**Hand-over note: visit to the regional health authority**

The authority is re-equipping its heart and vessel suites by open tender. It wants a ceiling-hung angiography system: a C-shaped X-ray stand over a tilting patient table, with a ceiling-hung monitor, lamp and radiation shield. With sister tenders we plan 400 systems a year.

**Imaging**
- True side views, 90° to either side, with the stand at the table's head end or at either long side.
- A 3D sweep of 200° at 50°/s.
- Imaging field 380 × 300 mm; the detector moves at least 250 mm along the beam.
- 800 mm clear from the stand's turning centre to the back of the C.
- The stand runs back 2,500 mm to free the anaesthetist's place.

**Table**
- 250 kg patient plus 500 N of resuscitation, at full reach.
- Tilt 15° both ways; top down to 820 mm; 1,000 mm travel lengthwise, 150 mm to each side.
- The top's first 1,100 mm free of metal.

**Safety**
- A touch on the faces that approach the patient stops all motion.
- No single failure may drop the detector (IEC 60601-1).
- With the power off, staff can push the stand aside and draw the top out.

**Fit**
- Ceiling channels 2,808 mm over the floor, 660 mm apart, with M12 sliding nuts, over 6.0 × 2.4 m.
- Cabinets stand next door; leads arrive at two ceiling outlets and a floor duct.
- 25 × 10 mm accessory rails, VESA 400 screen.
- Under 2,200 kg in all.

**Use and price**
- Twelve cases a day for ten years, wiped with disinfectant.
- Downtime is scored: the detector's lifting drive must be serviceable with the detector in place.
- Works cost €95,000, without tube, detector, generator and screen.

Our maker builds X-ray stands from plate, profile and castings. His powder oven takes 3.5 m, and he can't grind hardened parts longer than 1 m.

The designer's answer:

Three cases size this machine: the patient far out on the top, the C sweeping round him at 50°/s, and the C lying on its side. I start with the C, because its radius sets everything else.

**Rolling 90° without closing the C**

800 mm of clear depth leads me to an arc of 900 mm inner and 990 mm outer radius, 290 mm wide. Its outer corner sweeps about 1,000 mm, so a turning centre 1,065 mm over the floor leaves about 65 mm underneath.

With the stand beside the table, a true side view means rolling the arc 90° each way along its own curve. In one fixed guide whose rollers span 28°, the arc would have to cover 28 + 180 = 208°, and its horns would grow toward the staff. I put a curved sleeve between guide and arc. The sleeve rolls 19° in the guide and the arc 71° in the sleeve. The sleeve's rollers span 46°, so the arc needs 46 + 142 = 188°; I make it 197°, with room for end stops.

A second motor for the sleeve would have to be kept in step. One shaft does both: a 68-tooth pinion of module 3 drives the arc's rack and a 23-tooth pinion of module 2 the sleeve's. The motor's 180 Nm × 998/102 gives 1,760 Nm at the arc, less what the sleeve takes. I ask for 1,500 Nm.

A carbon fibre arc would be stiffer, but the cost aim rules it out. Mine is a 6063 extrusion, rolled soft. An open channel twists, so a 3 mm aluminium liner, bonded and screwed to both flanks, closes its middle 102° into a box. The steel races are too long to grind after hardening, so they are hardened clamped to a former and bedded in epoxy on a jig that holds their radius. Eccentric rollers take up the rest.

**Sweeping half a tonne**

The guide turns about a horizontal axis at the foot of an L-shaped arm. I estimate 500 kg beyond that bearing. If it all sat at the turning centre, the moment would be 500 × 9.81 × 1.43 m = 7.0 kNm. With the weight itself, a crossed-roller ring of 227.5 mm pitch diameter sees 4.9 + 2 × 7.0 / 0.2275 = 66 kN, against 173 kN static.

The gearmotor gives 490 Nm × 75/20 = 1,840 Nm; I rate the axis at 1,750 Nm. At 55°/s that takes 1,750 × 0.96 = 1.7 kW of the motor's 2 kW. The tooth load is 1,750 / 0.150 m = 11.7 kN, or 12.4 kN with the pressure angle, and the gearmotor's shaft takes 20 kN. The unbalance is about 1,300 Nm, an estimate still to be tested.

The guide is an A356 sand casting, so both shaft bearings and the seats of the rollers that carry the sleeve sit in one rigid piece. The arm is a welded steel box of 10 mm sides and 8 mm webs. Aluminium of the same thickness would have a third of the stiffness, and plate suits this shop. Ring seats are milled after welding.

**Hanging it from two rails**

By estimate the stand's weight hangs 0.53 m off its swivel axis, while the carriage's load axles lie only 0.38 m out. Four rollers alone would let one end lift. Four more, on eccentric studs, are set up against a steel track in the groove's roof. The travel motor gives 45 Nm / 0.048 m = 940 N at the rack, and I ask for 600 N.

One rail extrusion serves stand and monitor, which saves a die. The stand's pair, 940 mm apart, lies inside the monitor's, 1,950 mm apart, so both reach over the table. The 3.44 m monitor rails fit the powder oven; the 4.02 m stand rails are sprayed.

**Holding the detector up**

A belt would be a single thing to break. I use a 16 × 5 mm ball screw with a safety nut, a brake on the motor and another on the screw itself, so a broken gear between them drops nothing. The screw's 1 Nm brake holds 2π × 1 / 0.005 = 1,260 N; the moving detector weighs about 400 N.

The detector's bezel and the hood over the beam each float on four springs, 36 to 64 N in all. A touch opens a switch, and most of the 15 mm of travel is left to stop in.

**A patient far ahead of the column**

At full reach the 2,950 N act 1.86 m in front of the lifting screw that bears them. The carriages are 124 mm apart in two columns: 2,950 × 1.86 / 0.124 / 2 = 22.1 kN on each, before the table's own weight. Size 30 roller carriages hold 82 kN.

For the tilt, a pivot under the pedestal's middle with a ram 0.35 m behind it would need 2,950 × 2.01 / 0.35 = 17 kN. I put the pivot pin at the head end and the ram 385 mm behind it. The worst load, head down at 17°, is then 2,950 × 1.68 / 0.369 = 13.4 kN, and a 20 kN ram has something left for the table's weight.

The top is bought, carbon fibre over foam. Two deep aluminium beams hold its foot end; with their end plates they stop 1,230 mm short of its head end.

**Covers, hoses, building and service**

Covers of simple shape, such as the arm's and the leg's, are vacuum formed in ABS, whose tools are cheap at 400 a year. Others, such as the pedestal and lift housings, are injection moulded. Plates are laser-cut. Rings, racks, motors, rams and screws are bought.

A drag chain bends in one plane, while this stand turns about three axes, so the leads hang in corrugated hoses with a free loop for the travel and for each turn. The high-voltage leads, 12 mm thick, bend at 105 mm radius or more.

The rails go up first, then carriage, arm and guide. The arc arrives with tube and detector fitted, and the sleeve closes round it from both sides. Covers follow, then the table from the floor upward, then the monitor, and last the tie, the stops and the caps that close the rails. For service the lift housing's side shells come off sideways and bare the drives and, from behind, the board and screw.

**Against the brief**

- Side views: met as axis ranges (swivel ±90°, sweep axis −185/+120°, roll ±90°). Clearance to table and patient at each angle: to be tested.
- Sweep: range met, 305°. Speed and run-up: to be tested.
- Run back 2,550 mm from the working place as drawn (2,970 mm in all), detector travel 300 mm: met. Field: met by the bought detector.
- Clear depth: about 895 mm at the arc itself, but only about 765 mm at the hose's elbow on its inner face, and the hose hangs further in beside the arc: missed there. The elbow must get at least 35 mm flatter, too flat for the 64 mm hose, so two thinner ones must take its place and hang further outward. Their loops over the whole roll, and the high-voltage leads' bends in the flatter elbow, are to be tested.
- Patient load: carriages and ram have the margins above; the whole path and the top's sag are to be tested.
- Tilt 17°, lowest top 740 mm, travel 1,200 mm and ±180 mm, 1,230 mm free of metal: met. With the top lowest and fully out, its head end meets the floor at about 16.5°. The controller must stop lift, tilt and top while either end, sag included, still has 120 mm under it, room for a foot; at 820 mm and 15° the unloaded head end has 148 mm, and 200 mm at the brief's 1,000 mm of travel.
- Touch stop: both faces have it; stopping distance to be tested. At 50°/s the detector's edge, 0.25 m off the axis, closes in at 0.22 m/s, so even steady braking over the full 15 mm must end within 0.14 s. The torque for that, or a longer travel, has to be worked out. The housings' sides sense nothing: missed there. They need contact strips that stop all motion. At 50°/s the detector's sides move at up to 0.48 m/s, and those of the tube's and the lift's housings, up to 0.91 m from the axis, at up to 0.8 m/s, so the strips' depth has to be worked out from the stopping distance, and their places and leads with it. The controller must let each fast sweep start only after a slow trial run over the same way.
- Single failure: covered for the lift's nut, gears and brakes. Its screw, the mast and bearing that carry the detector, and the sweep and roll axes with one pinion and one brake each, rest on safety factors that are still to be proved. These don't cover a slipping brake: missed there. Sweep and roll each need a second, independent one, whose size and room in leg and guide have to be worked out.
- Power off: battery units release the stand's travel and swivel and the top's floats. With these alone, a top tilted more than 3° couldn't be drawn out lengthwise, so the cabinet next door, which isn't in the model, must hold a 48 V battery. It levels the top first through the tilt ram, only while the control at the table is held and with the touch stop powered too, in about 385 mm × sin 17° / 14 mm/s = 8 s. For the ram that takes 48 V × 10 A × 8 s = 1.1 Wh. The push that it takes to run the gears back is to be tested.
- Ceiling: height, channels and the rails' field, 5.39 × 2.13 m, are met. The monitor rails' middle lies 2.5 × 660 = 1,650 mm nearer the foot end than the stand rails', so all bolts share the channels' rows; 80 mm less would miss them. The leads come in by two ceiling outlets and a floor duct, as asked.
- Accessory rails 25 × 10 mm, screen mount VESA 400 × 400: met. Lamp and shield hang from the monitor's bridge.
- Lift service: the housing opens with the detector in place. Changing the screw, with the detector propped up, is to be tested.
- Mass: about 1,900 kg, an estimate within the limit.
- Ten years' duty and disinfectant: to be tested.
- Cost: not costed; that has to be done against the €95,000 before release. The rolled arc, the shared rail and the formed covers serve it.

The weakest point is the arc on its side. I estimate that the detector drops 7 mm and the beam misses the turning centre by 5.5 mm. That stays open: it must be measured before image accuracy is promised, and a stiffer arc or a correction for each angle worked out. How much error the authority allows, I have still to ask.

The model that follows doesn't have the flatter elbow with its two hoses, the contact strips or the second brakes yet. All of them must be made before its release.

design.py (build123d, millimetres) builds the pieces and their assembly, and ends with product, the parts list, where each made piece names the folder of its shop programs. Its other words: bodies: what moves as one, the first standing still; joins: how the copies of a body hold; joints: a tree, each at 0 in the pose drawn; stops: copies that meet at the end of a range; loops: pins that close a linkage; couples: gears, screws, belts and cables; springs: their two ends; cables: drawn only; order: each copy with the way it comes from, and how far; show: about six seconds of the product at work; stands: false if it is held, hung or bolted down; mounted: what a wall, door or bench holds; slings: cloth or cord fast to two bodies; carries: the load of its use; yearly: how many are made in a year; spec: the ratings, loads, sizes and flows of such a product; drives: what moves each axis; tools: tool points with their payload; tolerances: datums, sizes and fits that matter, by piece. Part 1 of 7:

FILE: design.py
"""Ceiling-hung angiography system: C-arc stand, tilting patient table, monitor bridge, lamp and shield."""
import math
from collections import namedtuple
from contextlib import contextmanager
from functools import cache

from build123d import *


# ---------------------------------------------------------------- main sizes
ISO = 1065  # isocentre over the floor; swivel, propeller and roll axes meet there
FOCUS = 810  # focal spot under the isocentre
DETECTOR_FACE = 385  # over the isocentre, fully raised
DETECTOR_STROKE, DETECTOR_TURN = 300, (0, 90)
TRAVEL, SWIVEL_TURN, PROPELLER_TURN = (-420, 2550), (-90, 90), (-185, 120)
WALL, THIN_WALL = 4, 3  # covers
DRAFT, MOULD_DRAFT = 2, 1
SEAM = 0.5  # gap between two covers
SEAM_W, SEAM_DEPTH = 1.5, 0.8  # a seam that is made as a groove
SEAM_NOTCH = [(0, 0), (SEAM_DEPTH, 0), (SEAM_DEPTH, SEAM_W), (0, SEAM_W)]
CROWN = 0.07  # a formed cover comes out so much thicker at its crown
GLUE_LINE = 0.16  # between two formed covers
PLAY = 0.05  # off a shaft or pilot that slips into its bore

# Ceiling rails: one extrusion serves the stand and the monitor; the bridge's beams have its groove, without its flange
RAIL_Z = 2670  # underside; the tops meet the false ceiling under the 2900 slab
RAIL_W, RAIL_H = 90, 120
RAIL_TOP, RAIL_FLANGE_W, RAIL_FLANGE_T, CEILING_BOLTS = 138, 176, 12, 140  # the flange stands out on both sides, so that each bolt and its socket go straight up
RAIL_FOOT, RAIL_GROOVE, GROOVE_R, TRACK_T = 12, 32, 4, 3
STAND_GAUGE, STAND_RAIL_Y, STAND_RAIL_L = 940, 1010, 4020
MONITOR_GAUGE, MONITOR_RAIL_Y, MONITOR_RAIL_L = 1950, -640, 3440  # 2.5 channel pitches from the stand rails' middle, so that all bolts share the channels' rows
CEILING_PITCH = 660
BUFFER_D, BUFFER_L, RAIL_STOP_L, RAIL_STOP_T, RAIL_STOP_END = 30, 25, 25, 30, 9

Roller = namedtuple("Roller", "d collar wheel length stud stud_l throw")  # combined radial and axial track rollers; throw is how far the eccentric is set over
BIG_ROLLER, ROLLER = Roller(62, 7, 26, 36.5, 16, 36, 0), Roller(41.8, 6, 15, 23.3, 12, 28, 0.55)
COUNTER_ROLLER = BIG_ROLLER._replace(throw=1.5)  # set up against the track in the groove's roof
RAIL_AXLE = RAIL_FOOT + TRACK_T + BIG_ROLLER.d / 2
TRUCK_GAP = 5

Ring = namedtuple("Ring", "bore od width pitch roller holes inner_pcd screw outer_pcd hole head sink")  # crossed-roller rings
SWIVEL_RING = Ring(210, 380, 40, 297.3, 16, 16, 240, 12, 350, 14, 20, 13)
PROPELLER_RING = Ring(160, 295, 35, 227.5, 14, 12, 184, 10, 270, 11, 17.5, 10.8)
DETECTOR_RING = Ring(80, 165, 22, 124, 8.8, 10, 97, 5, 148, 5.5, 9.5, 5.4)

Guide = namedtuple("Guide", "w h waist screw head sink height gap block_w block_l bx by thread deep pitch")  # profile rails
GUIDE_15 = Guide(15, 15, 11, 4, 7.5, 5.3, 28, 4.3, 34, 56.6, 26, 26, 4, 6, 60)
GUIDE_20 = Guide(20, 17.5, 14.6, 5, 9.5, 8.5, 30, 4.6, 44, 77.5, 36, 32, 5, 7.5, 60)
GUIDE_25 = Guide(23, 22, 16.6, 6, 11, 9, 40, 5.5, 48, 84, 35, 35, 6, 9, 60)
GUIDE_30 = Guide(28, 28, 20, 8, 14, 12, 45, 6, 60, 109.8, 40, 40, 8, 10, 40)  # on rollers

Motor = namedtuple("Motor", "frame depth body pilot holes screw shaft shoulder seat key")  # right-angle servo gearmotors
HEAVY = Motor(130, 118, 190, 76, 72, 10, 40, 25, 66, 12)
LARGE = Motor(90, 100, 150, 70, 51, 8, 25, 51, 40, 8)
MEDIUM = Motor(60, 66, 130, 40, 23, 6, 16, 13, 32, 5)
SMALL = Motor(40, 36, 60, 24, 14, 4, 10, 3, 18, 3)
MOTOR_FLANGE = 12
RACK_FLANGE, RACK_RISE, MESH_GAP = 4, 8, 0.1  # flanged steel racks; the rise is from the back to the pitch line
TRAVEL_TEETH, ARC_TEETH, SLEEVE_TEETH = 32, 68, 23
MODULE, COARSE_MODULE, PINION_TEETH, SWIVEL_TEETH, PROPELLER_TEETH, GEAR_T, SHIM_T = 3, 4, 20, 131, 75, 25, 8
RING_SEAT = 2  # depth of the milled recess that centres a large ring
FINE_MODULE, TURN_TEETH, TURN_PINION_TEETH, FINE_GEAR_T = 2, 90, 18, 8
BACKLASH = 0.1
CLIP_T, CLIP_GROOVE, CLIP_SLOT = 1.2, 21, 1.3
DRIVE_L, DRIVE_W, DRIVE_H, DRIVE_HOLES = 120, 76, 28, 108
BOARD_L, BOARD_W, BOARD_T, BOARD_R, BOARD_HOLES, BOARD_POST = 120, 80, 1.6, 3, (110, 70), 8

X, Y, Z = Vector(1, 0, 0), Vector(0, 1, 0), Vector(0, 0, 1)
SIDES = (1, -1)
LOW, HIGH = (Align.CENTER, Align.CENTER, Align.MIN), (Align.CENTER, Align.CENTER, Align.MAX)
PITCH = {3: 0.5, 4: 0.7, 5: 0.8, 6: 1, 8: 1.25, 10: 1.5, 12: 1.75, 16: 2}
CLEARANCE = {3: 3.4, 4: 4.5, 5: 5.5, 6: 6.6, 8: 9, 10: 11, 12: 13.5, 16: 16.5}
TRAVEL_RACK_HOLE, TOP_HOLE = 6.6, 9.5  # long rows of screws need more room


# ---------------------------------------------------------------- drawing aids
def polar(r, angle):
    return r * math.cos(math.radians(angle)), r * math.sin(math.radians(angle))


def at(point, up=Z, along=None):
    """A place at a point, with its z axis toward up and its x axis along."""
    up = Vector(up).normalized()
    return Location(Plane(origin=point, z_dir=up, x_dir=along or (X if abs(up.X) < 1e-6 else Z.cross(up).normalized())))


def on_arc(x, r, angle, up=Z, along=None):
    """A place on the roll circle; its directions are given as x across, y outward and z round the circle."""
    return Rot(angle, 0, 0) * at((x, r, 0), up, along)


class Via(tuple):
    """In an outline: the point that an arc passes between two corners."""


def outline(*corners):
    """A face through corners (u, v) or (u, v, radius)."""
    nodes = []
    for before, here, after in zip(corners[-1:] + corners[:-1], corners, corners[1:] + corners[:1]):
        if len(here) == 2:
            nodes.append(here)
            continue
        p = Vector(here[:2])
        a, b = (Vector(before[:2]) - p).normalized(), (Vector(after[:2]) - p).normalized()
        half = math.radians(a.get_angle(b)) / 2
        reach, middle = here[2] / math.tan(half), p + (a + b).normalized() * here[2] * (1 / math.sin(half) - 1)
        nodes += [tuple(p + a * reach)[:2], Via(tuple(middle)[:2]), tuple(p + b * reach)[:2]]
    if sum(p[0] * q[1] - q[0] * p[1] for p, q in zip(nodes, nodes[1:] + nodes[:1])) < 0:
        nodes.reverse()
    edges = []
    for p, q, r in zip(nodes, nodes[1:] + nodes[:1], nodes[2:] + nodes[:2]):
        if isinstance(q, Via):
            edges.append(Edge.make_three_point_arc(tuple(p), tuple(q), tuple(r)))
        elif not isinstance(p, Via) and math.dist(p, q) > 1e-6:
            edges.append(Edge.make_line(p, q))
    return Face(Wire(edges))


def bow(r, start, end):
    """The corners of an arc about the origin, for an outline."""
    return polar(r, start), Via(polar(r, (start + end) / 2)), polar(r, end)


def sector(r0, r1, start, end):
    return outline(*bow(r1, start, end), *bow(r0, end, start))


def rounded(u0, u1, v0, v1, r=0):
    return outline(*[(u, v, r) if r else (u, v) for u, v in ((u0, v0), (u1, v0), (u1, v1), (u0, v1))])


def mirrored(*half):
    """Corners on the +u side, followed by their mirror images."""
    return *half, *[(-c[0], *c[1:]) for c in reversed(half)]


def folded(line, t, r):
    """The section of a strip t thick along a middle line, bent with the inside radius r (a third number in a corner gives another)."""
    points = [Vector(p[:2]) for p in line]
    ways = [(q - p).normalized() for p, q in zip(points, points[1:])]
    flanks = []
    for side in SIDES:
        flank = []
        for k, p in enumerate(points):
            a, b = ways[max(k - 1, 0)], ways[min(k, len(ways) - 1)]
            corner = tuple(p + Z.cross(a + b) * (side * t / 2 / (1 + a.dot(b))))[:2]
            inside = line[k][2] if len(line[k]) > 2 else r
            flank.append((*corner, inside + t * (a.cross(b).Z * side < 0)) if 0 < k < len(ways) else corner)
        flanks.append(flank)
    return outline(*flanks[0], *flanks[1][::-1])


def inset(face, by):
    return Face(face.outer_wire().offset_2d(-by)) if by else face


def slab(plane, face, start, end, mode=Mode.ADD):
    """Extrudes a face on a plane, between two heights."""
    return extrude(plane.offset(start) * face, amount=end - start, dir=plane.z_dir, mode=mode)


def block(x0, x1, y0, y1, z0, z1, mode=Mode.ADD):
    with Locations(((x0 + x1) / 2, (y0 + y1) / 2, (z0 + z1) / 2)):
        Box(abs(x1 - x0), abs(y1 - y0), abs(z1 - z0), mode=mode)


def rod(places, d, length, mode=Mode.ADD):
    """Cylinders that stand on places."""
    with Locations(*(places if isinstance(places, list) else [places])):
        Cylinder(d / 2, length, align=LOW, mode=mode)


def bore(places, d, depth):
    """Holes that go down from places."""
    with Locations(*(places if isinstance(places, list) else [places])):
        Cylinder(d / 2, depth, align=HIGH, mode=Mode.SUBTRACT)


def dowel_holes(places, d):
    """Blind holes that go down from places, reamed to the drill's point."""
    for place in places:
        revolve(place * (Plane.XZ * outline((0, 0), (d / 2, 0), (d / 2, -DOWEL_DEEP), (0, -DOWEL_DEEP - 0.3 * d))), axis=Axis.Z.located(place), mode=Mode.SUBTRACT)


def turned(profile, place=Pos()):
    """Revolves corners (radius, z) about the z axis of a place."""
    return revolve(place * (Plane.XZ * outline(*profile)), axis=Axis.Z.located(place))


def rolled(section, start, end):
    """Sweeps a section (x, radius) round the roll axis."""
    return revolve(Rot(start, 0, 0) * section, axis=Axis.X, revolution_arc=end - start)


def pan(plane, face, depth, edge, wall=0, skirt=20, draft=DRAFT):
    """The body of a formed cover: a drafted face with a round top edge. It runs on past its rim by a skirt, which is trimmed off; with wall, the room inside."""
    lean = math.radians(draft)
    with BuildPart() as body:
        foot = inset(face, wall / math.cos(lean) - skirt * math.tan(lean))
        extrude(plane.offset(-skirt) * foot, amount=depth + skirt - wall, dir=plane.z_dir, taper=draft)
        fillet(body.faces().sort_by(Axis(plane.origin, plane.z_dir))[-1].edges(), edge - wall)
    return body.part


def seam_groove(floor, plane):
    """What a groove along a plane takes off a cover; floor is the cover's body, less the groove's depth."""
    with BuildPart() as groove:
        slab(plane, rounded(-1500, 1500, -1500, 1500), 0, SEAM_W)
        add(floor, mode=Mode.SUBTRACT)
    return groove.part


def involute(module, teeth):
    """The face of a 20 degree spur gear, with a tooth on +u."""
    pitch = module * teeth / 2
    base, root, tip = pitch * math.cos(math.radians(20)), pitch - 1.25 * module, pitch + module
    unwound = lambda r: math.degrees(math.tan(a := math.acos(min(base / r, 1))) - a)
    half = lambda r: math.degrees((math.pi * module / 2 - BACKLASH) / 2 / pitch) + unwound(pitch) - unwound(r)
    foot = max(base, root + 0.35 * module)
    flank = [(root, half(foot) + math.degrees(min(0.2 * module, 0.6) / root)), (foot, half(foot)), (waist := (2 * foot + tip) / 3, half(waist)), (tip, half(tip))]
    corners = []
    for k in range(teeth):
        for side, run in ((-1, flank), (1, flank[::-1])):
            corners += [(Via if r == waist else tuple)(polar(r, 360 * k / teeth + side * a)) for r, a in run]
    return outline(*corners)


def keyway(motor, z0, z1):
    """A hub's keyway to DIN 6885, on +x."""
    block(0, keyway_top(motor), -motor.key / 2, motor.key / 2, z0, z1, Mode.SUBTRACT)


def keyway_top(motor):
    return motor.shaft / 2 + {12: 3.3, 8: 3.3, 5: 2.3, 3: 1.4}[motor.key]


def rack_section(flange, teeth, rise=RACK_RISE, back=0):
    """A flanged rack, up to its pitch line; flange and teeth are spans across it."""
    shoulder = back + RACK_FLANGE
    return outline((flange[0], back), (flange[1], back), (flange[1], shoulder), (teeth[1], shoulder), (teeth[1], back + rise), (teeth[0], back + rise),
                   *[(teeth[0], shoulder), (flange[0], shoulder)] * (teeth[0] > flange[0]))


class Screws(namedtuple("Screws", "kind d length grip places")):
    """A pattern of like screws. A place is the middle of the face that a head bears on; grip is what lies between it and the thread."""

    def by(self, *places):
        return self._replace(places=[p * q for p in places for q in self.places])

    def on_crown(self):
        return self._replace(places=[p * Pos(0, 0, CROWN) for p in self.places])

    def seen_from(self, place):
        return self.by(place.inverse())

    def clear(self, d=None):
        bore([p * Pos(0, 0, 0.5) for p in self.places], d or CLEARANCE[self.d], self.grip + 0.5)
        if self.kind == "Sunk":
            with Locations(*[p * Pos(0, 0, 0.5) for p in self.places]):
                Cone(self.d / 2, 1.12 * self.d + 0.5, 0.62 * self.d + 0.5, align=HIGH, mode=Mode.SUBTRACT)

    def depth(self):
        return self.length - self.grip + 2 * PITCH[self.d]

    def tap(self, through=None):
        bore([p * Pos(0, 0, 0.5 - self.grip) for p in self.places], self.d, (through or self.depth()) + 0.5)

    def threads(self, through=None):
        point = lambda p, z: [round(v, 3) for v in (p * Pos(0, 0, -z)).position]
        return [{"male": False, "d": self.d, "pitch": PITCH[self.d], "from": point(p, self.grip), "to": point(p, self.grip + (through or self.depth()))} for p in self.places]


def circle_of(pcd, count, start=0):
    return [Pos(*polar(pcd / 2, start + 360 * k / count)) for k in range(count)]


def corners_of(dx, dy):
    return [Pos(i * dx / 2, j * dy / 2) for i in SIDES for j in SIDES]


# ---------------------------------------------------------------- standard parts and bought units
CAP_HEAD = {3: 5.5, 4: 7, 5: 8.5, 6: 10, 8: 13, 10: 16, 12: 18, 16: 24}
SOCKET = {3: 2.5, 4: 3, 5: 4, 6: 5, 8: 6, 10: 8, 12: 10, 16: 14}
STANDARD = {"Cap": "ISO4762", "Button": "ISO7380", "Sunk": "ISO10642", "Set": "ISO4026"}


def make_screw(kind, d, length):
    r, cap = d / 2, CAP_HEAD[d] / 2
    head, top, key = {
        "Cap": ([(r, 0), (cap, 0), (cap, 0.9 * d), (cap - 0.1 * d, d)], d, SOCKET[d]),
        "Button": ([(r, 0), (0.95 * d - (d > 5) * 0.075 * d, 0), (0.85 * d, 0.22 * d), (0.4 * d, 0.55 * d)], 0.55 * d, 0.6 * d),
        "Sunk": ([(r, -0.62 * d), (1.12 * d, 0)], 0, 0.6 * d),
        "Set": ([(r, 0)], 0, 0.5 * d)}[kind]
    with BuildPart() as screw:
        turned([(0, -length), (r - 0.1 * d, -length), (r, 0.1 * d - length), *head, (0, top)])
        with BuildSketch(Plane.XY.offset(top)):
            RegularPolygon(key / 2, 6, major_radius=False)
        extrude(amount=-0.4 * d, mode=Mode.SUBTRACT)
    return screw.part


def make_nut(d, flats, height, collar=0):
    with BuildPart() as nut:
        with BuildSketch():
            RegularPolygon(flats / 2, 6, major_radius=False)
        extrude(amount=height)
        rod(Pos(), flats - 1.4, height + collar)  # holds the nylon ring
        rod(Pos(), d, height + collar, Mode.SUBTRACT)
    return nut.part


def make_circlip():
    """DIN 471, 22 x 1.2, as it sits in its groove."""
    inner = CLIP_GROOVE / 2
    with BuildPart() as clip:
        with BuildSketch():
            with Locations((0, 0.56)):
                Circle(inner + 2.24)
            with Locations((0, -inner - 1)):
                Rectangle(11.6, 6.4)  # lugs
            Circle(inner + 4.2, mode=Mode.INTERSECT)
            Circle(inner, mode=Mode.SUBTRACT)
            with Locations((0, -inner)):
                Rectangle(3.6, inner, mode=Mode.SUBTRACT)
            with Locations((-3.8, -12.1), (3.8, -12.1)):
                Circle(1, mode=Mode.SUBTRACT)
        extrude(amount=CLIP_T)
    return clip.part


LUG_HOLE, LUG_W, LUG_T, LUG_L, LUG_TUBE, LUG_BORE, LUG_BARREL = 5.3, 9.5, 1.7, 23, 5.5, 3.8, 8  # earth lugs
LUG_END = LUG_L - LUG_W / 2
EARTH_SCREW, EARTH_TAIL = Screws("Cap", 5, 10, LUG_T, [Pos(0, 0, LUG_T)]), (LUG_END, 0, LUG_TUBE / 2)


def make_earth_lug():
    with BuildPart() as lug:
        with BuildSketch():
            Circle(LUG_W / 2)
            with Locations((LUG_W / 4, 0)):
                Rectangle(LUG_W / 2 + 0.2, LUG_W)
            Circle(LUG_HOLE / 2, mode=Mode.SUBTRACT)
        extrude(amount=LUG_T)
        for x, w, h, r in ((LUG_W / 2, LUG_W, LUG_T, 0.2 * LUG_T), (LUG_END - LUG_BARREL, LUG_TUBE, LUG_TUBE, LUG_TUBE / 2 - 0.02)):  # the flat palm opens into the tube
            with BuildSketch(Plane.YZ.offset(x)):
                with Locations((0, h / 2)):
                    RectangleRounded(w, h, r)
        loft()
        rod(at(EARTH_TAIL, -X), LUG_TUBE, LUG_BARREL)
        rod(at(EARTH_TAIL, -X), LUG_BORE, LUG_BARREL, Mode.SUBTRACT)
        with Locations((LUG_END - LUG_BARREL + 1.3, 0, LUG_TUBE)):
            Cylinder(0.8, LUG_TUBE, mode=Mode.SUBTRACT)  # to see that the wire is home
    return lug.part


def stud(d, length):
    return {"male": True, "d": d, "pitch": PITCH[d], "from": [0, 0, 0], "to": [0, 0, -length]}


def make_standoff(d, length):
    with BuildPart() as post:
        with BuildSketch():
            RegularPolygon(0.85 * d, 6, major_radius=False)
        extrude(amount=length)
        rod(Pos(0, 0, -2 * d), d, 2 * d)
        bore(Pos(0, 0, length), d, min(length - 1, 3 * d))
    return post.part


def standoff_threads(d, length):
    return [stud(d, 2 * d), {"male": False, "d": d, "pitch": PITCH[d], "from": [0, 0, length], "to": [0, 0, max(1, length - 3 * d)]}]


def make_roller(size):
    r, top = size.d / 2, size.collar + size.wheel
    with BuildPart() as roller:
        turned([(0, -size.stud_l), (size.stud / 2, -size.stud_l), (size.stud / 2, 0), (size.stud, 0), (size.stud, size.collar), (0, size.collar)])
        turned([(0, size.collar), (r - 1, size.collar), (r, size.collar + 1), (r, top - 1), (r - 1, top), (size.stud / 2, top), (size.stud / 2, size.length), (0, size.length)], Pos(size.throw, 0, 0))
    return roller.part


DOWEL_L, DOWEL_DEEP, DOWEL_FIT = 30, 16, 0.02  # a dowel's holes are reamed so much under it where it is pressed in, and over it where it slips
DIAMOND_PLAY = 0.08


def make_dowel(d, length=DOWEL_L, diamond=False):
    """A diamond pin's lower half bears only on two lands, toward y."""
    r = d / 2
    lower = [(r - DIAMOND_PLAY / 2, 1.5), (r - DIAMOND_PLAY / 2, length / 2), (r, length / 2)] if diamond else [(r, 1.5)]
    with BuildPart() as dowel:
        turned([(0, 0), (r - 0.5, 0), *lower, (r, length - 1.5), (r - 0.5, length), (0, length)])
        if diamond:
            for side in SIDES:
                slab(Plane.XY, outline(*[(side * x, y) for x, y in ((0.3 * r, r), (0.8 * r, 0), (0.3 * r, -r), (d, -r), (d, r))]), 0, length / 2, Mode.SUBTRACT)
    return dowel.part


def make_spacer(od, bore_d, length):
    with BuildPart() as spacer:
        rod(Pos(), od, length)
        rod(Pos(), bore_d, length, Mode.SUBTRACT)
    return spacer.part


def make_buffer(d=BUFFER_D, thread=8):
    with BuildPart() as buffer:
        rod(Pos(), d, BUFFER_L)
        rod(Pos(0, 0, -10), thread, 10)
    return buffer.part


def ring_screws(ring, length, start=0):
    return Screws("Cap", ring.screw, length, ring.width - ring.sink, [Pos(0, 0, ring.width - ring.sink) * p for p in circle_of(ring.outer_pcd, ring.holes, start)])


def make_outer_ring(ring):
    p, h, c = ring.pitch / 2 + 0.25, 0.7 * ring.roller, ring.width / 2
    with BuildPart() as outer:
        turned([(p, 0), (ring.od / 2 - 1, 0), (ring.od / 2, 1), (ring.od / 2, ring.width - 1), (ring.od / 2 - 1, ring.width), (p, ring.width), (p, c + h), (p + h, c), (p, c - h)])
        with Locations((0, 0, ring.width)), PolarLocations(ring.outer_pcd / 2, ring.holes):
            CounterBoreHole(ring.hole / 2, ring.head / 2, ring.sink)
    return outer.part


def ring_holes(ring):
    return Screws("Cap", ring.screw, ring.width, 0, [Pos(0, 0, ring.width) * p for p in circle_of(ring.inner_pcd, ring.holes)])


def make_inner_ring(ring):
    p, h, c = ring.pitch / 2, 0.7 * ring.roller, ring.width / 2
    with BuildPart() as inner:
        turned([(ring.bore / 2, 0), (p - 0.25, 0), (p - 0.25, c - h), (p, c - h), (p + h, c), (p, c + h), (p - 0.25, c + h), (p - 0.25, ring.width), (ring.bore / 2, ring.width)])
        ring_holes(ring).tap(ring.width)
    return inner.part


# A block stands beside each ring, and its finger reaches in between ring and gear. A pin in the gear meets it past each end of the range, with room to brake before
RingStop = namedtuple("RingStop", "ring w h foot reach finger pin pin_r screws")  # foot and reach run outward and inward from the ring's rim, and the screws lie about the foot's middle
STOP_OVERRUN, STOP_GAP, SMALL_STOP_PIN = 5, 0.5, 10
STOP_PIN, STOP_PIN_L, STOP_PIN_HOLE = 5 / 8 * IN, 5 / 4 * IN, 16  # an inch dowel leaves room for retaining compound in the hardened gears; it lies flush with their backs
SWIVEL_STOP = RingStop(SWIVEL_RING, 80, 45, 68, 38, 6, STOP_PIN, 170, Screws("Cap", 12, 60, 0, corners_of(28, 44)))
PROPELLER_STOP = SWIVEL_STOP._replace(ring=PROPELLER_RING, h=40, pin_r=126)
DETECTOR_STOP = RingStop(DETECTOR_RING, 20, 35, 36, 20, 12, SMALL_STOP_PIN, 72, Screws("Cap", 6, 45, 0, circle_of(16, 2)))


def stop_heel(stop):
    return stop.ring.od / 2 + STOP_GAP


def ring_stop_screws(stop):
    return stop.screws._replace(grip=stop.h).by(Pos(stop_heel(stop) + stop.foot / 2, 0, stop.h))


def make_ring_stop(stop):
    """It stands on +x of its ring's axis."""
    heel, under = stop_heel(stop), stop.h - stop.finger
    with BuildPart() as part:
        slab(Plane.XZ, outline((heel, 0), (heel + stop.foot, 0), (heel + stop.foot, stop.h), (heel - stop.reach, stop.h), (heel - stop.reach, under), (heel, under)), -stop.w / 2, stop.w / 2)
        ring_stop_screws(stop).clear()
    return part.part


def stop_pins(stop, facing, span):
    """The pins' places on a gear that sees its block at an angle. Where the range leaves no room for two, one pin serves both ends."""
    lead = math.degrees(math.asin((stop.w + stop.pin) / 2 / stop.pin_r)) + STOP_OVERRUN
    first, second = facing + lead - span[0], facing + 360 - lead - span[1]
    return [Pos(*polar(stop.pin_r, a)) for a in ((first, second) if second - first > STOP_OVERRUN else [(first + second) / 2])]


def guide_section(size, play=0):
    w, n, h = size.w / 2 + play, size.waist / 2 + play, size.h
    return outline(*mirrored((w, -play), (w, 0.45 * h), (n, 0.58 * h), (n, 0.68 * h), (w, 0.8 * h), (w, h + play)))


def guide_screws(size, rail, length):
    count = int((rail - size.pitch / 2) // size.pitch) + 1
    return Screws("Cap", size.screw, length, size.h - size.sink, [Pos((k - (count - 1) / 2) * size.pitch, 0, size.h - size.sink) for k in range(count)])


def make_guide_rail(size, length, screws):
    with BuildPart() as rail:
        slab(Plane.YZ, guide_section(size), -length / 2, length / 2)
        screws.clear()
        rod(screws.places, size.head, size.sink, Mode.SUBTRACT)
    return rail.part


def block_screws(size, plate, length):
    return Screws("Cap", size.thread, length, plate, [Pos(0, 0, size.height + plate) * p for p in corners_of(size.bx, size.by)])


def make_guide_block(size):
    with BuildPart() as carriage:
        block(-size.block_l / 2, size.block_l / 2, 1 - size.block_w / 2, size.block_w / 2 - 1, size.gap, size.height - 1)
        block(-0.35 * size.block_l, 0.35 * size.block_l, -size.block_w / 2, size.block_w / 2, size.gap, size.height)
        slab(Plane.YZ, guide_section(size, 0.1), -size.block_l, size.block_l, Mode.SUBTRACT)
        block_screws(size, 0, 0).tap(size.deep)
    return carriage.part


def motor_screws(size, plate, length):
    """Large gearmotors are screwed down by their flange; the medium ones are tapped in their face and the small one in its back."""
    places = corners_of(2 * size.holes, 2 * size.holes)
    if size in (HEAVY, LARGE):
        return Screws("Cap", size.screw, length, MOTOR_FLANGE, [p * at((0, 0, -MOTOR_FLANGE), -Z) for p in places])
    if size is SMALL:
        return Screws("Sunk", size.screw, length, plate, [p * at((0, 0, -size.depth - plate), -Z) for p in places])
    return Screws("Cap", size.screw, length, plate, [p * Pos(0, 0, plate) for p in places])


def motor_plug(size):
    """Where the motor cable ends, on the back of the encoder cap."""
    return Vector(size.frame / 2 + size.body + 10, 0, -size.depth / 2)


def output_profile(size, play=0):
    r, inner = 0.8 * size.shaft + play, -0.6 * size.depth
    return [(0, inner - play), (r + 2, inner - play), (r + 2, inner + 6 + play), (r, inner + 6 + play)]


def make_gearmotor(size, hollow=False):
    half, body = size.frame / 2, 0.44 * size.frame
    with BuildPart() as case:
        slab(Plane.XY, rounded(-half, half, -half, half, 0.1 * half), -size.depth, 0)
        rod(Pos(), size.pilot - 2 * PLAY, 2)
        slab(Plane.YZ, rounded(-body, body, -size.depth / 2 - body, -size.depth / 2 + body, 0.25 * body), half, half + 0.7 * size.body)
        rod(at((half, 0, -size.depth / 2), X), 1.8 * body, size.body)  # brake and encoder
        rod(at(motor_plug(size), -X), 0.5 * body, 10)
        if size in (HEAVY, LARGE):
            slab(Plane.XY, rounded(-size.holes - 9, size.holes + 9, -size.holes - 9, size.holes + 9, 9), -MOTOR_FLANGE, 0)
            motor_screws(size, 0, 0).clear()
        else:
            motor_screws(size, 0, 2 * size.screw).tap()
        profile = output_profile(size, PLAY)
        revolve(Plane.XZ * outline(*profile, (profile[-1][0], 3), (0, 3)), axis=Axis.Z, mode=Mode.SUBTRACT)
    return case.part


def make_motor_shaft(size):
    r, end, profile = size.shaft / 2 - PLAY / 2, size.shoulder + size.seat, output_profile(size)
    with BuildPart() as shaft:
        turned([*profile, (profile[-1][0], size.shoulder), (r, size.shoulder), (r, end - 0.5), (r - 0.5, end), (0, end)])
        block(0, keyway_top(size) - 0.3, PLAY - size.key / 2, size.key / 2 - PLAY, size.shoulder + 2, end - 2)  # fitted key
    return shaft.part


def hub_screw(size, d, length, z):
    """A set screw that bears on the shaft, opposite its key."""
    return Screws("Set", d, length, 0, [at((-(size.shaft - PLAY) / 2 - length, 0, z), -X)])


def hub_mouth(screw, reach):
    place = screw.places[0]
    return place * Pos(0, 0, reach - math.hypot(place.position.X, place.position.Y))


def hub_hole(screw, reach):
    """The tapped hole of a set screw, from the rim at reach into the bore."""
    bore(hub_mouth(screw, reach + 0.5), screw.d, reach + 0.5)


def hub_thread(screw, reach):
    mouth, tip = hub_mouth(screw, reach), screw.places[0] * Pos(0, 0, -screw.length)
    return Screws("Set", screw.d, 0, 0, [mouth]).threads((mouth.position - tip.position).length)


def make_rack_pinion(size, pitch_r, width, screw):
    r = pitch_r - MESH_GAP
    with BuildPart() as pinion:
        turned([(size.shaft / 2, 0), (r - 1, 0), (r, 1), (r, width - 1), (r - 1, width), (size.shaft / 2, width)])
        keyway(size, 0, width)
        hub_hole(screw, r)
    return pinion.part


DRIVE_SCREWS = Screws("Cap", 4, 10, 4, [Pos(s * DRIVE_HOLES / 2, 0, 4) for s in SIDES])
DRIVE_SUPPLY, DRIVE_OUTPUT = Vector(-20, DRIVE_W / 2 + 6, 16), Vector(20, DRIVE_W / 2 + 6, 16)


def make_servo_drive():
    with BuildPart() as drive:
        Box(DRIVE_L, DRIVE_W, 4, align=LOW)
        Box(DRIVE_L - 26, DRIVE_W, DRIVE_H, align=LOW)
        with Locations((0, 0, DRIVE_H)), GridLocations(10, 1, 8, 1):
            Box(5, DRIVE_W, 5, align=HIGH, mode=Mode.SUBTRACT)
        with Locations(DRIVE_SUPPLY - 3 * Y, DRIVE_OUTPUT - 3 * Y):
            Box(26, 6, 12)
        DRIVE_SCREWS.clear()
    return drive.part


BOARD_HEADERS = ((-38, 22), (0, 22), (38, 22), (-25, -27), (43, -28), (27, -28), (9, -28))  # three fused branches and the feed (the third); then brake, sensor and touch loops
HEADER_PEGS = [Pos(x + s * 16.57, y - 3.175) for x, y in BOARD_HEADERS[:4] for s in SIDES]  # Mega-Fit, 2 x 5
BRANCH_FUSE = 12  # amperes
BOARD_POSTS = Screws("Cap", 3, 6, 0, corners_of(*BOARD_HOLES))
BOARD_SCREWS = Screws("Cap", 3, 6, BOARD_T, [p * Pos(0, 0, BOARD_POST + BOARD_T) for p in BOARD_POSTS.places])


def make_node_board():  # fuses the branches, passes earth and both stop channels on, switches a brake, reads an SSI sensor and two touch loops, and speaks CAN
    with BuildPart() as board:
        slab(Plane.XY, rounded(-BOARD_L / 2, BOARD_L / 2, -BOARD_W / 2, BOARD_W / 2, BOARD_R), 0, BOARD_T)
        with Locations(*BOARD_POSTS.places):
            Hole(1.6)
        with Locations(*HEADER_PEGS):
            Hole(1.5)
    return board.part


SENSOR_SCREWS = Screws("Cap", 4, 12, 5, [Pos(0, s * 16, 5) for s in SIDES])


def make_angle_sensor(height):
    """Reads the teeth of a gear that pass its +x face, or a scale that passes its top."""
    with BuildPart() as sensor:
        Box(16, 42, 5, align=LOW)
        Box(16, 20, height, align=LOW)
        SENSOR_SCREWS.clear()
    return sensor.part


# The detector's bezel and the beam hood each ride on a frame that four springs hold out against the heads of its pins. Each head keeps a switch shut;
# a touch anywhere lifts one, and the rest of the travel is left to stop in. The pins are loose in their ledge, so that the frame may tilt
TOUCH_TRAVEL, TOUCH_FRAME_T, LEDGE_T, TOUCH_PIN_D, TOUCH_HEAD_D, TOUCH_HEAD_T, SWITCH_OFFSET, SWITCH_L = 15, 6, 4, 8, 24, 3, 10, 9
Coil = namedtuple("Coil", "wire outer coils free fitted")
TOUCH_SPRING = Coil(0.8, 11, 8, 44, 26)  # 9 N at rest and 16 N pressed home
# These lie about a pin's place, which is on the frame's back, with z toward the ledge
TOUCH_PIN = Screws("Cap", 6, TOUCH_FRAME_T - 0.5, 0, [Pos()])
TOUCH_SWITCH = Screws("Cap", 6, LEDGE_T, 0, [at((SWITCH_OFFSET, 0, TOUCH_SPRING.fitted), -Z)])
SWITCH_TAIL = Vector(SWITCH_OFFSET + 4, 0, TOUCH_SPRING.fitted - 5)


def make_touch_pin():
    reach = TOUCH_SPRING.fitted + LEDGE_T
    with BuildPart() as pin:
        rod(Pos(0, 0, -TOUCH_PIN.length), TOUCH_PIN.d, TOUCH_PIN.length)
        rod(Pos(), TOUCH_PIN_D, reach)
        rod(Pos(0, 0, reach), TOUCH_HEAD_D, TOUCH_HEAD_T)
        with BuildSketch(Plane.XY.offset(reach + TOUCH_HEAD_T)):
            RegularPolygon(2, 6, major_radius=False)
        extrude(amount=-TOUCH_HEAD_T, mode=Mode.SUBTRACT)
    return pin.part


def make_touch_spring():
    return make_spacer(TOUCH_SPRING.outer, TOUCH_SPRING.outer - 2 * TOUCH_SPRING.wire, TOUCH_SPRING.fitted)


def make_touch_switch():
    with BuildPart() as switch:
        rod(Pos(0, 0, -LEDGE_T), TOUCH_SWITCH.d, LEDGE_T)
        with BuildSketch():
            RegularPolygon(4, 6)
        extrude(amount=SWITCH_L)
    return switch.part


def ledge_holes(pins):
    rod([p * Pos(0, 0, TOUCH_SPRING.fitted) for p in pins], CLEARANCE[TOUCH_PIN_D], LEDGE_T, Mode.SUBTRACT)
    TOUCH_SWITCH.by(*pins).tap(LEDGE_T)


RESCUE_SIZE, RESCUE_TAIL = (DRIVE_L - 26, DRIVE_W, 34), Vector(0, DRIVE_W / 2, 16)
RELEASE_BUTTON = Screws("Cap", 16, 18, 0, [Pos()])


def make_rescue_unit():
    with BuildPart() as unit:
        Box(DRIVE_L, DRIVE_W, DRIVE_SCREWS.grip, align=LOW)
        Box(*RESCUE_SIZE, align=LOW)
        DRIVE_SCREWS.clear()
    return unit.part


def make_release_button():
    with BuildPart() as button:
        rod(Pos(0, 0, -RELEASE_BUTTON.length), RELEASE_BUTTON.d, RELEASE_BUTTON.length)
        rod(Pos(), 28, 7)
        bore(Pos(0, 0, 7), 22, 2)
    return button.part


# ---------------------------------------------------------------- ceiling rails
GROOVE_FLOOR, GROOVE_TOP = RAIL_W / 2 - RAIL_GROOVE, RAIL_AXLE + BIG_ROLLER.d / 2 + COUNTER_ROLLER.throw + TRACK_T


def rail_section(flanged=True):
    """The roller groove opens toward +u."""
    w, top = RAIL_W / 2, RAIL_TOP if flanged else RAIL_H
    edge, under = RAIL_FLANGE_W / 2 if flanged else w, top - RAIL_FLANGE_T
    skin = outline((-w, 0, 3), (-22, 0), (-22, 5), (-10, 5), (-10, 0), (w, 0, 2), (w, RAIL_FOOT), (GROOVE_FLOOR, RAIL_FOOT, GROOVE_R), (GROOVE_FLOOR, GROOVE_TOP, GROOVE_R), (w, GROOVE_TOP),
                   *[(w, under, 4), (edge, under)] * flanged, (edge, top), (-edge, top), (-edge, under), (-22, under), (-22, 94), (-w, 82), (-w, 50), (3 - w, 48), (3 - w, 42), (-w, 40))
    return Face(skin.outer_wire(), [rounded(10 - w, 1, 14, 74, 4).outer_wire(), rounded(-12, w - 10, GROOVE_TOP + 12, top - 14, 4).outer_wire()])


# A steel stop is screwed into the groove at each end of a run, and its buffer faces the roller; its z axis points along the run
RAIL_STOP_H, RAIL_STOP_BUFFER = 58, Screws("Cap", 8, 10, 0, [Pos(0, 0, RAIL_STOP_L)])
RAIL_STOP_SCREWS = Screws("Sunk", 8, 40, RAIL_STOP_T, [at((RAIL_STOP_T / 2, s * 17, RAIL_STOP_L / 2), X) for s in SIDES])
BUFFER_FACE = RAIL_STOP_END + RAIL_STOP_L + BUFFER_L  # from the rail's end
TRAVEL_RACK_L, TRAVEL_RACK_W, TRAVEL_RACK_Z = TRAVEL[1] - TRAVEL[0] + 100, 24, 80
TRAVEL_RACK = at((RAIL_W / 2, STAND_RAIL_Y - sum(TRAVEL) / 2, TRAVEL_RACK_Z), X, Y)  # on the rail at +x, which lies turned round
TRAVEL_RACK_SCREWS = Screws("Button", 5, 12, RACK_FLANGE, [Pos(k * 250, TRAVEL_RACK_W + 8, RACK_FLANGE) for k in range(-6, 7)])


def rail_stops(*faces):
    """The stops whose buffers end at two places along a rail, the lower one first."""
    return [at((GROOVE_FLOOR + RAIL_STOP_T / 2, y - s * (RAIL_STOP_L + BUFFER_L), RAIL_AXLE), s * Y) for y, s in zip(faces, SIDES)]


def end_stops(length):
    return rail_stops(BUFFER_FACE - length / 2, length / 2 - BUFFER_FACE)


def make_rail_stop():
    with BuildPart() as stop:
        slab(Plane.YZ, rounded(-RAIL_STOP_H / 2, RAIL_STOP_H / 2, 0, RAIL_STOP_L), -RAIL_STOP_T / 2, RAIL_STOP_T / 2)
        RAIL_STOP_SCREWS.clear()
        RAIL_STOP_BUFFER.tap()
    return stop.part


def make_travel_rack():
    with BuildPart() as rack:
        slab(Plane.YZ, rack_section((0, TRAVEL_RACK_W + 15), (0, TRAVEL_RACK_W)), -TRAVEL_RACK_L / 2, TRAVEL_RACK_L / 2)
        TRAVEL_RACK_SCREWS.clear(TRAVEL_RACK_HOLE)
    return rack.part


def make_ceiling_rail(length):
    """Pairs of M12 bolts go up through its flange into sliding nuts in the ceiling's cross channels, so the second rail is set parallel by running the carriage along it."""
    spans = length // CEILING_PITCH
    with BuildPart() as rail:
        slab(Plane.XZ, rail_section(), -length / 2, length / 2)
        bore([Pos(s * CEILING_BOLTS / 2, (k - spans / 2) * CEILING_PITCH, RAIL_TOP) for s in SIDES for k in range(spans + 1)], CLEARANCE[12], RAIL_FLANGE_T)
        RAIL_STOP_SCREWS.by(*end_stops(length)).tap(12)
        if length == STAND_RAIL_L:
            bore([at((GROOVE_FLOOR, s * (length / 2 - y), RAIL_AXLE), X) for s in SIDES for y in TIE_HOLES], TIE_SCREWS.d, 12)
            TRAVEL_RACK_SCREWS.by(TRAVEL_RACK).tap(10)
    return rail.part


def make_rail_cap(flanged=True):
    with BuildPart() as cap:
        slab(Plane.XZ, Face(rail_section(flanged).outer_wire()), 0, THIN_WALL)
    return cap.part


def make_track(length):
    with BuildPart() as track:
        Box(25, length, TRACK_T, align=LOW)
    return track.part


TRACKS = [Pos(RAIL_W / 2 - 15, 0, z) for z in (RAIL_FOOT, GROOVE_TOP - TRACK_T)]  # under the rollers and over them

# The tie closes the stand's rails at the foot end and carries the buffers; its origin is between the rails' ends, level with the rollers
TIE = Pos(0, STAND_RAIL_Y - STAND_RAIL_L / 2, RAIL_Z + RAIL_AXLE)
TIE_W, TIE_T, TIE_FOOT_T, TIE_BEND, TIE_RUN, STUB_T = 50, 3, 30, 45, 220, 20
TIE_FLOOR = STAND_GAUGE / 2 - GROOVE_FLOOR
TIE_START, TIE_HOLES = Vector(TIE_FLOOR - TIE_FOOT_T, 48), (98, 122, 146)
TIE_CORNER = TIE_START - Vector(TIE_RUN, TIE_RUN)
TIE_ARM_L = (TIE_START - TIE_CORNER).length
TIE_ARM = Pos(TIE_CORNER) * Rot(0, 0, TIE_BEND)
TIE_SCREWS = Screws("Sunk", 8, 40, TIE_FOOT_T, [at((TIE_START.X, y, 0), -X) for y in TIE_HOLES])
STUB_X, STUB_END = (-345, -255), 123
STUB_BUFFERS = Screws("Cap", 8, 10, 0, [at((x, STUB_END, -(TIE_W + STUB_T) / 2), Y) for x in (STUB_X[0] + 26, STUB_X[1] - 22)])


def mitred_tube(start, end, first, last):
    """Square tube along x, cut at two angles."""
    section, slope = rounded(-TIE_W / 2, TIE_W / 2, -TIE_W / 2, TIE_W / 2, 2 * TIE_T), lambda angle, y: y * math.tan(math.radians(angle))
    with BuildPart() as tube:
        slab(Plane.YZ, section, start - TIE_W, end + TIE_W)
        slab(Plane.YZ, inset(section, TIE_T), start - TIE_W, end + TIE_W, Mode.SUBTRACT)
        slab(Plane.XY, outline(*[(start + slope(first, y), y) for y in (TIE_W, -TIE_W)], *[(end + slope(last, y), y) for y in (-TIE_W, TIE_W)]), -TIE_W, TIE_W, Mode.INTERSECT)
    return tube.part


TIE_BAR_CUTS, TIE_ARM_CUTS = (-TIE_CORNER.X, TIE_CORNER.X, TIE_BEND / 2, -TIE_BEND / 2), (0, TIE_ARM_L, TIE_BEND / 2, TIE_BEND)


def make_tie_bar():
    return mitred_tube(*TIE_BAR_CUTS)


def make_tie_arm():
    return mitred_tube(*TIE_ARM_CUTS)


def make_tie_foot():
    with BuildPart() as foot:
        block(TIE_START.X, TIE_FLOOR, 8, TIE_HOLES[-1] + 14, -TIE_W / 2, TIE_W / 2)
        TIE_SCREWS.clear()
    return foot.part


def make_buffer_stub():
    edge = lambda x: TIE_CORNER.Y - TIE_CORNER.X - x - 25
    with BuildPart() as stub:
        slab(Plane.XY, outline(*[(x, STUB_END) for x in STUB_X], *[(x, edge(x)) for x in STUB_X[::-1]]), -TIE_W / 2 - STUB_T, -TIE_W / 2)
        STUB_BUFFERS.tap()
    return stub.part


OUTLET_T, CUP_D, CUP_H, CUP_WAY, CUP_HOLES, HOSE_D, MONITOR_HOSE = 6, 90, 80, 58, 76, 64, 50
GLAND_D, GLAND_L, GROMMET_D, GROMMET_L = 78, 36, 63, 5
GLAND = Pos(0, 0, -CUP_H)
GLAND_SCREWS = Screws("Button", 5, 12, (CUP_D - GLAND_D) / 2, [at((0, s * CUP_D / 2, GLAND_L / 2 + 4), s * Y) for s in SIDES])
OUTLETS = [Pos(x, y, RAIL_Z + RAIL_TOP - OUTLET_T) for x, y in ((2170, 760), (2120, -775))]  # for the stand and for the monitor
OUTLET_SCREWS = Screws("Sunk", 5, 20, OUTLET_T, [Pos(s * CUP_HOLES / 2, 0, OUTLET_T) for s in SIDES])


def make_outlet_plate():
    with BuildPart() as plate:
        slab(Plane.XY, rounded(-90, 90, -130, 130, 8), 0, OUTLET_T)
        rod(Pos(), CUP_WAY, OUTLET_T, Mode.SUBTRACT)
        rod(corners_of(130, 210), CLEARANCE[10], OUTLET_T, Mode.SUBTRACT)  # M10 ceiling bolts
        OUTLET_SCREWS.clear()
    return plate.part


# ---------------------------------------------------------------- carriage; its origin is on the swivel axis, under the plate
CARRIAGE_Z = RAIL_Z - 30
CARRIAGE_X, CARRIAGE_Y, CARRIAGE_T = (STAND_GAUGE - RAIL_W) / 2 - TRUCK_GAP, 430, 20
# The stand's weight hangs 0.53 m off the swivel axis, outside the rollers: four of them carry it, and four are set against the roof tracks and take 2 kN of lift without play
TRUCK_T, TRUCK_TOP, LOAD_AXLE, COUNTER_AXLE = 15, 108, 380, 300
HOOD_T, HOOD_FLOOR, HOOD_STEP, HOOD_X, HOOD_WING, HOOD_TOP = 2, -90, -50, 400, 478, 80
HOOD_SCREW_Z, CABLE_WAY = 58, (50, 30)  # height and diameter
HOOD_SEAM = [(HOOD_X - 20, 325), (355, 325), (125, 95)]  # from each corner of the underside to the neck; it is cut as a slit
SWIVEL_PLACE = at((0, 0, RING_SEAT), -Z)
SWIVEL_BOLTS = ring_screws(SWIVEL_RING, 45).by(SWIVEL_PLACE)
SWIVEL_STOP_PLACE, SWIVEL_PINS = at((0, 0, 0), -Z, -X), stop_pins(SWIVEL_STOP, 90, SWIVEL_TURN)
SWIVEL_STOP_SCREWS = ring_stop_screws(SWIVEL_STOP).by(SWIVEL_STOP_PLACE)
SWIVEL_MOTOR = at((0, MODULE * (SWIVEL_TEETH + PINION_TEETH) / 2, CARRIAGE_T), -Z, X)
SWIVEL_MOTOR_SCREWS = motor_screws(LARGE, 0, 25).by(SWIVEL_MOTOR)
TRAVEL_T, TRAVEL_FACE = 6, 97
TRAVEL_R, SIDE_PLAY = MODULE * TRAVEL_TEETH / 2, RAIL_GROOVE + TRUCK_GAP - BIG_ROLLER.length
TRAVEL_X = (STAND_GAUGE - RAIL_W) / 2 - RACK_RISE - TRAVEL_R - SIDE_PLAY  # the pitch lines meet when the rollers bear on the rack's rail
TRAVEL_MOTOR = at((TRAVEL_X, 0, TRAVEL_FACE), Z, -X)
TRAVEL_MOTOR_SCREWS = motor_screws(MEDIUM, TRAVEL_T, 16).by(TRAVEL_MOTOR)
TRAVEL_FEET = Screws("Cap", 8, 20, TRAVEL_T, [Pos(TRAVEL_X - 6, 0, CARRIAGE_T + TRAVEL_T) * p for p in corners_of(36, 170)])
TRUCK_STUDS, COUNTER_STUDS = [Screws("Cap", BIG_ROLLER.stud, BIG_ROLLER.stud_l, TRUCK_T, [at((0, y, RAIL_Z - CARRIAGE_Z + RAIL_AXLE), X, Z) for y in (-axle, axle)]) for axle in (LOAD_AXLE, COUNTER_AXLE)]
HOOD_SCREWS = Screws("Button", 5, 12, HOOD_T, [at((x, CARRIAGE_Y + HOOD_T, HOOD_SCREW_Z), Y) for x in (-370, 0, 370)])
HALF_TURN = Rot(0, 0, 180)
CARRIAGE_DRIVES = [at((120, -290, CARRIAGE_T)), at((-200, 260, CARRIAGE_T), Z, -X)]
CARRIAGE_BOARD, CARRIAGE_EARTH = Pos(-130, -290, CARRIAGE_T), Pos(-20, -385, CARRIAGE_T)
CARRIAGE_RESCUE = at((290, -290, CARRIAGE_T))
SWIVEL_SENSOR = at((0, -MODULE * (SWIVEL_TEETH / 2 + 1) - 9, 0), -Z, Y)
SENSOR_WAY = (0, -250)
OUTRIGGER_X, OUTRIGGER_W, OUTRIGGER_H, OUTRIGGER_TOP, OUTRIGGER_CUPS = (265, 1360), 80, 60, 25, (720, 1290)

OUTRIGGER_T, OUTRIGGER_R = 3, 5
OUTRIGGER_Y = -CARRIAGE_Y - HOOD_T - OUTRIGGER_W / 2
OUTRIGGER_SCREWS = Screws("Cap", 10, 100, OUTRIGGER_W + HOOD_T, [at((x, OUTRIGGER_Y - OUTRIGGER_W / 2, CARRIAGE_T / 2), -Y) for x in (290, 390)])
CUP_PLACES = [Pos(x, OUTRIGGER_Y, OUTRIGGER_TOP - OUTRIGGER_H) for x in OUTRIGGER_CUPS]
CUP_SCREWS = Screws("Cap", 5, 16, OUTRIGGER_T, [Pos(s * CUP_HOLES / 2, 0, OUTRIGGER_T) for s in SIDES])
OUTRIGGER_SLEEVE_L = OUTRIGGER_W - 2 * OUTRIGGER_T
BOX_X, BOX_DEPTH, BOX_Z = (110, 260), 140, (-110, 72)
HOSE_RING, RING_DROP = Pos(BOX_X[1] - 35, OUTRIGGER_Y - 50, BOX_Z[0]) * Rot(0, 0, 80), 62
BOX_SCREWS = Screws("Cap", 5, 16, THIN_WALL + HOOD_T, [at((x, -CARRIAGE_Y - HOOD_T - THIN_WALL, HOOD_SCREW_Z), -Y) for x in (BOX_X[0] + 22, BOX_X[1] - 22)])


def make_carriage_plate():
    with BuildPart() as plate:
        slab(Plane.XY, rounded(-CARRIAGE_X, CARRIAGE_X, -CARRIAGE_Y, CARRIAGE_Y), 0, CARRIAGE_T)
        bore(Pos(0, 0, CARRIAGE_T), SWIVEL_RING.pitch + SWIVEL_RING.roller, CARRIAGE_T)
        bore(SWIVEL_PLACE * Pos(0, 0, RING_SEAT), SWIVEL_RING.od + PLAY, RING_SEAT)
        rod(SWIVEL_MOTOR, LARGE.pilot, CARRIAGE_T, Mode.SUBTRACT)
        rod(Pos(*SENSOR_WAY), 20, CARRIAGE_T, Mode.SUBTRACT)
        for screws in (SWIVEL_BOLTS, SWIVEL_STOP_SCREWS, SWIVEL_MOTOR_SCREWS, TRAVEL_FEET, SENSOR_SCREWS.by(SWIVEL_SENSOR)):
            screws.tap(CARRIAGE_T)
        for screws in (DRIVE_SCREWS.by(*CARRIAGE_DRIVES, CARRIAGE_RESCUE), BOARD_POSTS.by(CARRIAGE_BOARD), EARTH_SCREW.by(CARRIAGE_EARTH), OUTRIGGER_SCREWS):
            screws.tap()
    return plate.part


def make_truck():
    with BuildPart() as truck:
        slab(Plane.YZ, outline(*mirrored((CARRIAGE_Y, CARRIAGE_T), (CARRIAGE_Y, TRUCK_TOP, 15))), -TRUCK_T, 0)
        TRUCK_STUDS.clear()
        COUNTER_STUDS.clear()
    return truck.part


def make_carriage_rib():
    with BuildPart() as rib:
        block(TRUCK_T - CARRIAGE_X, CARRIAGE_X - TRUCK_T, CARRIAGE_Y - TRUCK_T, CARRIAGE_Y, CARRIAGE_T, HOOD_TOP)
        HOOD_SCREWS.tap(TRUCK_T)
        BOX_SCREWS.by(HALF_TURN).tap(TRUCK_T)
        bore(at((-sum(BOX_X) / 2, CARRIAGE_Y, CABLE_WAY[0]), Y), CABLE_WAY[1], TRUCK_T)
    return rib.part


def make_travel_bracket():
    foot, top = CARRIAGE_T + TRAVEL_T / 2, TRAVEL_FACE + TRAVEL_T / 2
    with BuildPart() as bracket:
        slab(Plane.YZ, folded([(-100, foot), (-50, foot), (-50, top), (50, top), (50, foot), (100, foot)], TRAVEL_T, 8), TRAVEL_X - 42, TRAVEL_X + 32)
        rod(TRAVEL_MOTOR, MEDIUM.pilot + 0.5, TRAVEL_T, Mode.SUBTRACT)
        TRAVEL_MOTOR_SCREWS.clear()
        TRAVEL_FEET.clear()
    return bracket.part


def make_carriage_cover():
    """One half; the two meet round the swivel neck."""
    floor, end, t = HOOD_FLOOR + HOOD_T / 2, CARRIAGE_Y + HOOD_T / 2, HOOD_T
    with BuildPart() as cover:
        slab(Plane.XZ, folded(mirrored((HOOD_WING, 22), (HOOD_WING, HOOD_STEP), (HOOD_X, HOOD_STEP), (HOOD_X, floor)), t, t), 6 - CARRIAGE_Y, -SEAM)
        slab(Plane.YZ, folded([(CARRIAGE_Y - 20, floor), (end, floor), (end, HOOD_STEP)], t, t), 6 - HOOD_X, HOOD_X - 6)
        slab(Plane.XZ, outline(*mirrored((HOOD_WING, HOOD_STEP, 3), (HOOD_WING, 22, 3), (CARRIAGE_X - 5, 22), (CARRIAGE_X - 5, HOOD_TOP, 8))), -CARRIAGE_Y - t, -CARRIAGE_Y)
        bore(Pos(0, 0, HOOD_FLOOR + t), NECK_D + 20, t)
        slit = [*HOOD_SEAM, *[(x - SEAM_W / 2, y + SEAM_W) for x, y in HOOD_SEAM[::-1]]]
        for side in SIDES:
            slab(Plane.XY, outline(*[(side * x, y) for x, y in slit]), HOOD_FLOOR, HOOD_FLOOR + t, Mode.SUBTRACT)
        bore([at((s * (HOOD_WING + t / 2), y, 4), s * X) for s in SIDES for y in (60, CARRIAGE_Y - 50)], 9, t)  # in the wings' lips
        HOOD_SCREWS.clear()
        BOX_SCREWS.by(HALF_TURN).clear()
        OUTRIGGER_SCREWS.by(HALF_TURN).clear()
        bore(at((-sum(BOX_X) / 2, CARRIAGE_Y + t, CABLE_WAY[0]), Y), CABLE_WAY[1], t)
    return cover.part


def make_outrigger():
    with BuildPart() as arm:
        tube = rounded(OUTRIGGER_Y - OUTRIGGER_W / 2, OUTRIGGER_Y + OUTRIGGER_W / 2, OUTRIGGER_TOP - OUTRIGGER_H, OUTRIGGER_TOP, OUTRIGGER_R)
        slab(Plane.YZ, tube, *OUTRIGGER_X)
        slab(Plane.YZ, inset(tube, OUTRIGGER_T), *OUTRIGGER_X, Mode.SUBTRACT)
        rod(CUP_PLACES, GROMMET_D, OUTRIGGER_T, Mode.SUBTRACT)
        OUTRIGGER_SCREWS.clear()
        CUP_SCREWS.by(*CUP_PLACES).clear()
        rod(CUP_SCREWS.by(*CUP_PLACES).places, 11, OUTRIGGER_H, Mode.SUBTRACT)  # for the driver
    return arm.part


CUP_PROFILE = [(CUP_WAY / 2, 0), (CUP_D / 2 - 1, 0), (CUP_D / 2, -1), (CUP_D / 2, 12 - CUP_H), (CUP_D / 2 - 3, -CUP_H), (GLAND_D / 2 + 1, -CUP_H), (GLAND_D / 2, 1 - CUP_H), (GLAND_D / 2, GLAND_L - CUP_H),
               (HOSE_D / 2 + 1, GLAND_L - CUP_H), (HOSE_D / 2 + 1, -20), (CUP_WAY / 2, -20)]


def make_hose_cup():
    with BuildPart() as cup:
        turned(CUP_PROFILE)
        CUP_SCREWS._replace(length=17).tap()
        GLAND_SCREWS._replace(grip=GLAND_SCREWS.grip + 1).by(GLAND).clear()
    return cup.part


def make_hose_gland(hose):
    """Slit down one side, it closes round the hose, and the cup keeps it shut."""
    with BuildPart() as gland:
        rod(Pos(), GLAND_D - 2 * PLAY, GLAND_L)
        rod(Pos(), hose, GLAND_L, Mode.SUBTRACT)  # the ribs that lie in the hose's corrugations are left plain
        block(0, GLAND_D, -SEAM / 2, SEAM / 2, 0, GLAND_L, Mode.SUBTRACT)
        GLAND_SCREWS.tap()
    return gland.part


def make_junction_box():
    back, middle = -CARRIAGE_Y - HOOD_T, sum(BOX_X) / 2
    with BuildPart() as box:
        plan = rounded(*BOX_X, back - BOX_DEPTH, back, 6)
        slab(Plane.XY, plan, *BOX_Z)
        slab(Plane.XY, inset(plan, THIN_WALL), BOX_Z[0] + THIN_WALL, BOX_Z[1] - THIN_WALL, Mode.SUBTRACT)
        BOX_SCREWS.clear()
        rod([p * Pos(0, 0, 20) for p in BOX_SCREWS.places], 10, BOX_DEPTH, Mode.SUBTRACT)  # for the driver
        bore([at((middle, back, CABLE_WAY[0]), Y), at((BOX_X[1], OUTRIGGER_Y - 12, OUTRIGGER_TOP - 42), X)], CABLE_WAY[1], THIN_WALL)
        rod(Pos(HOSE_RING.position), 20, 14)
        rod(Pos(HOSE_RING.position), 8, 14, Mode.SUBTRACT)
    return box.part
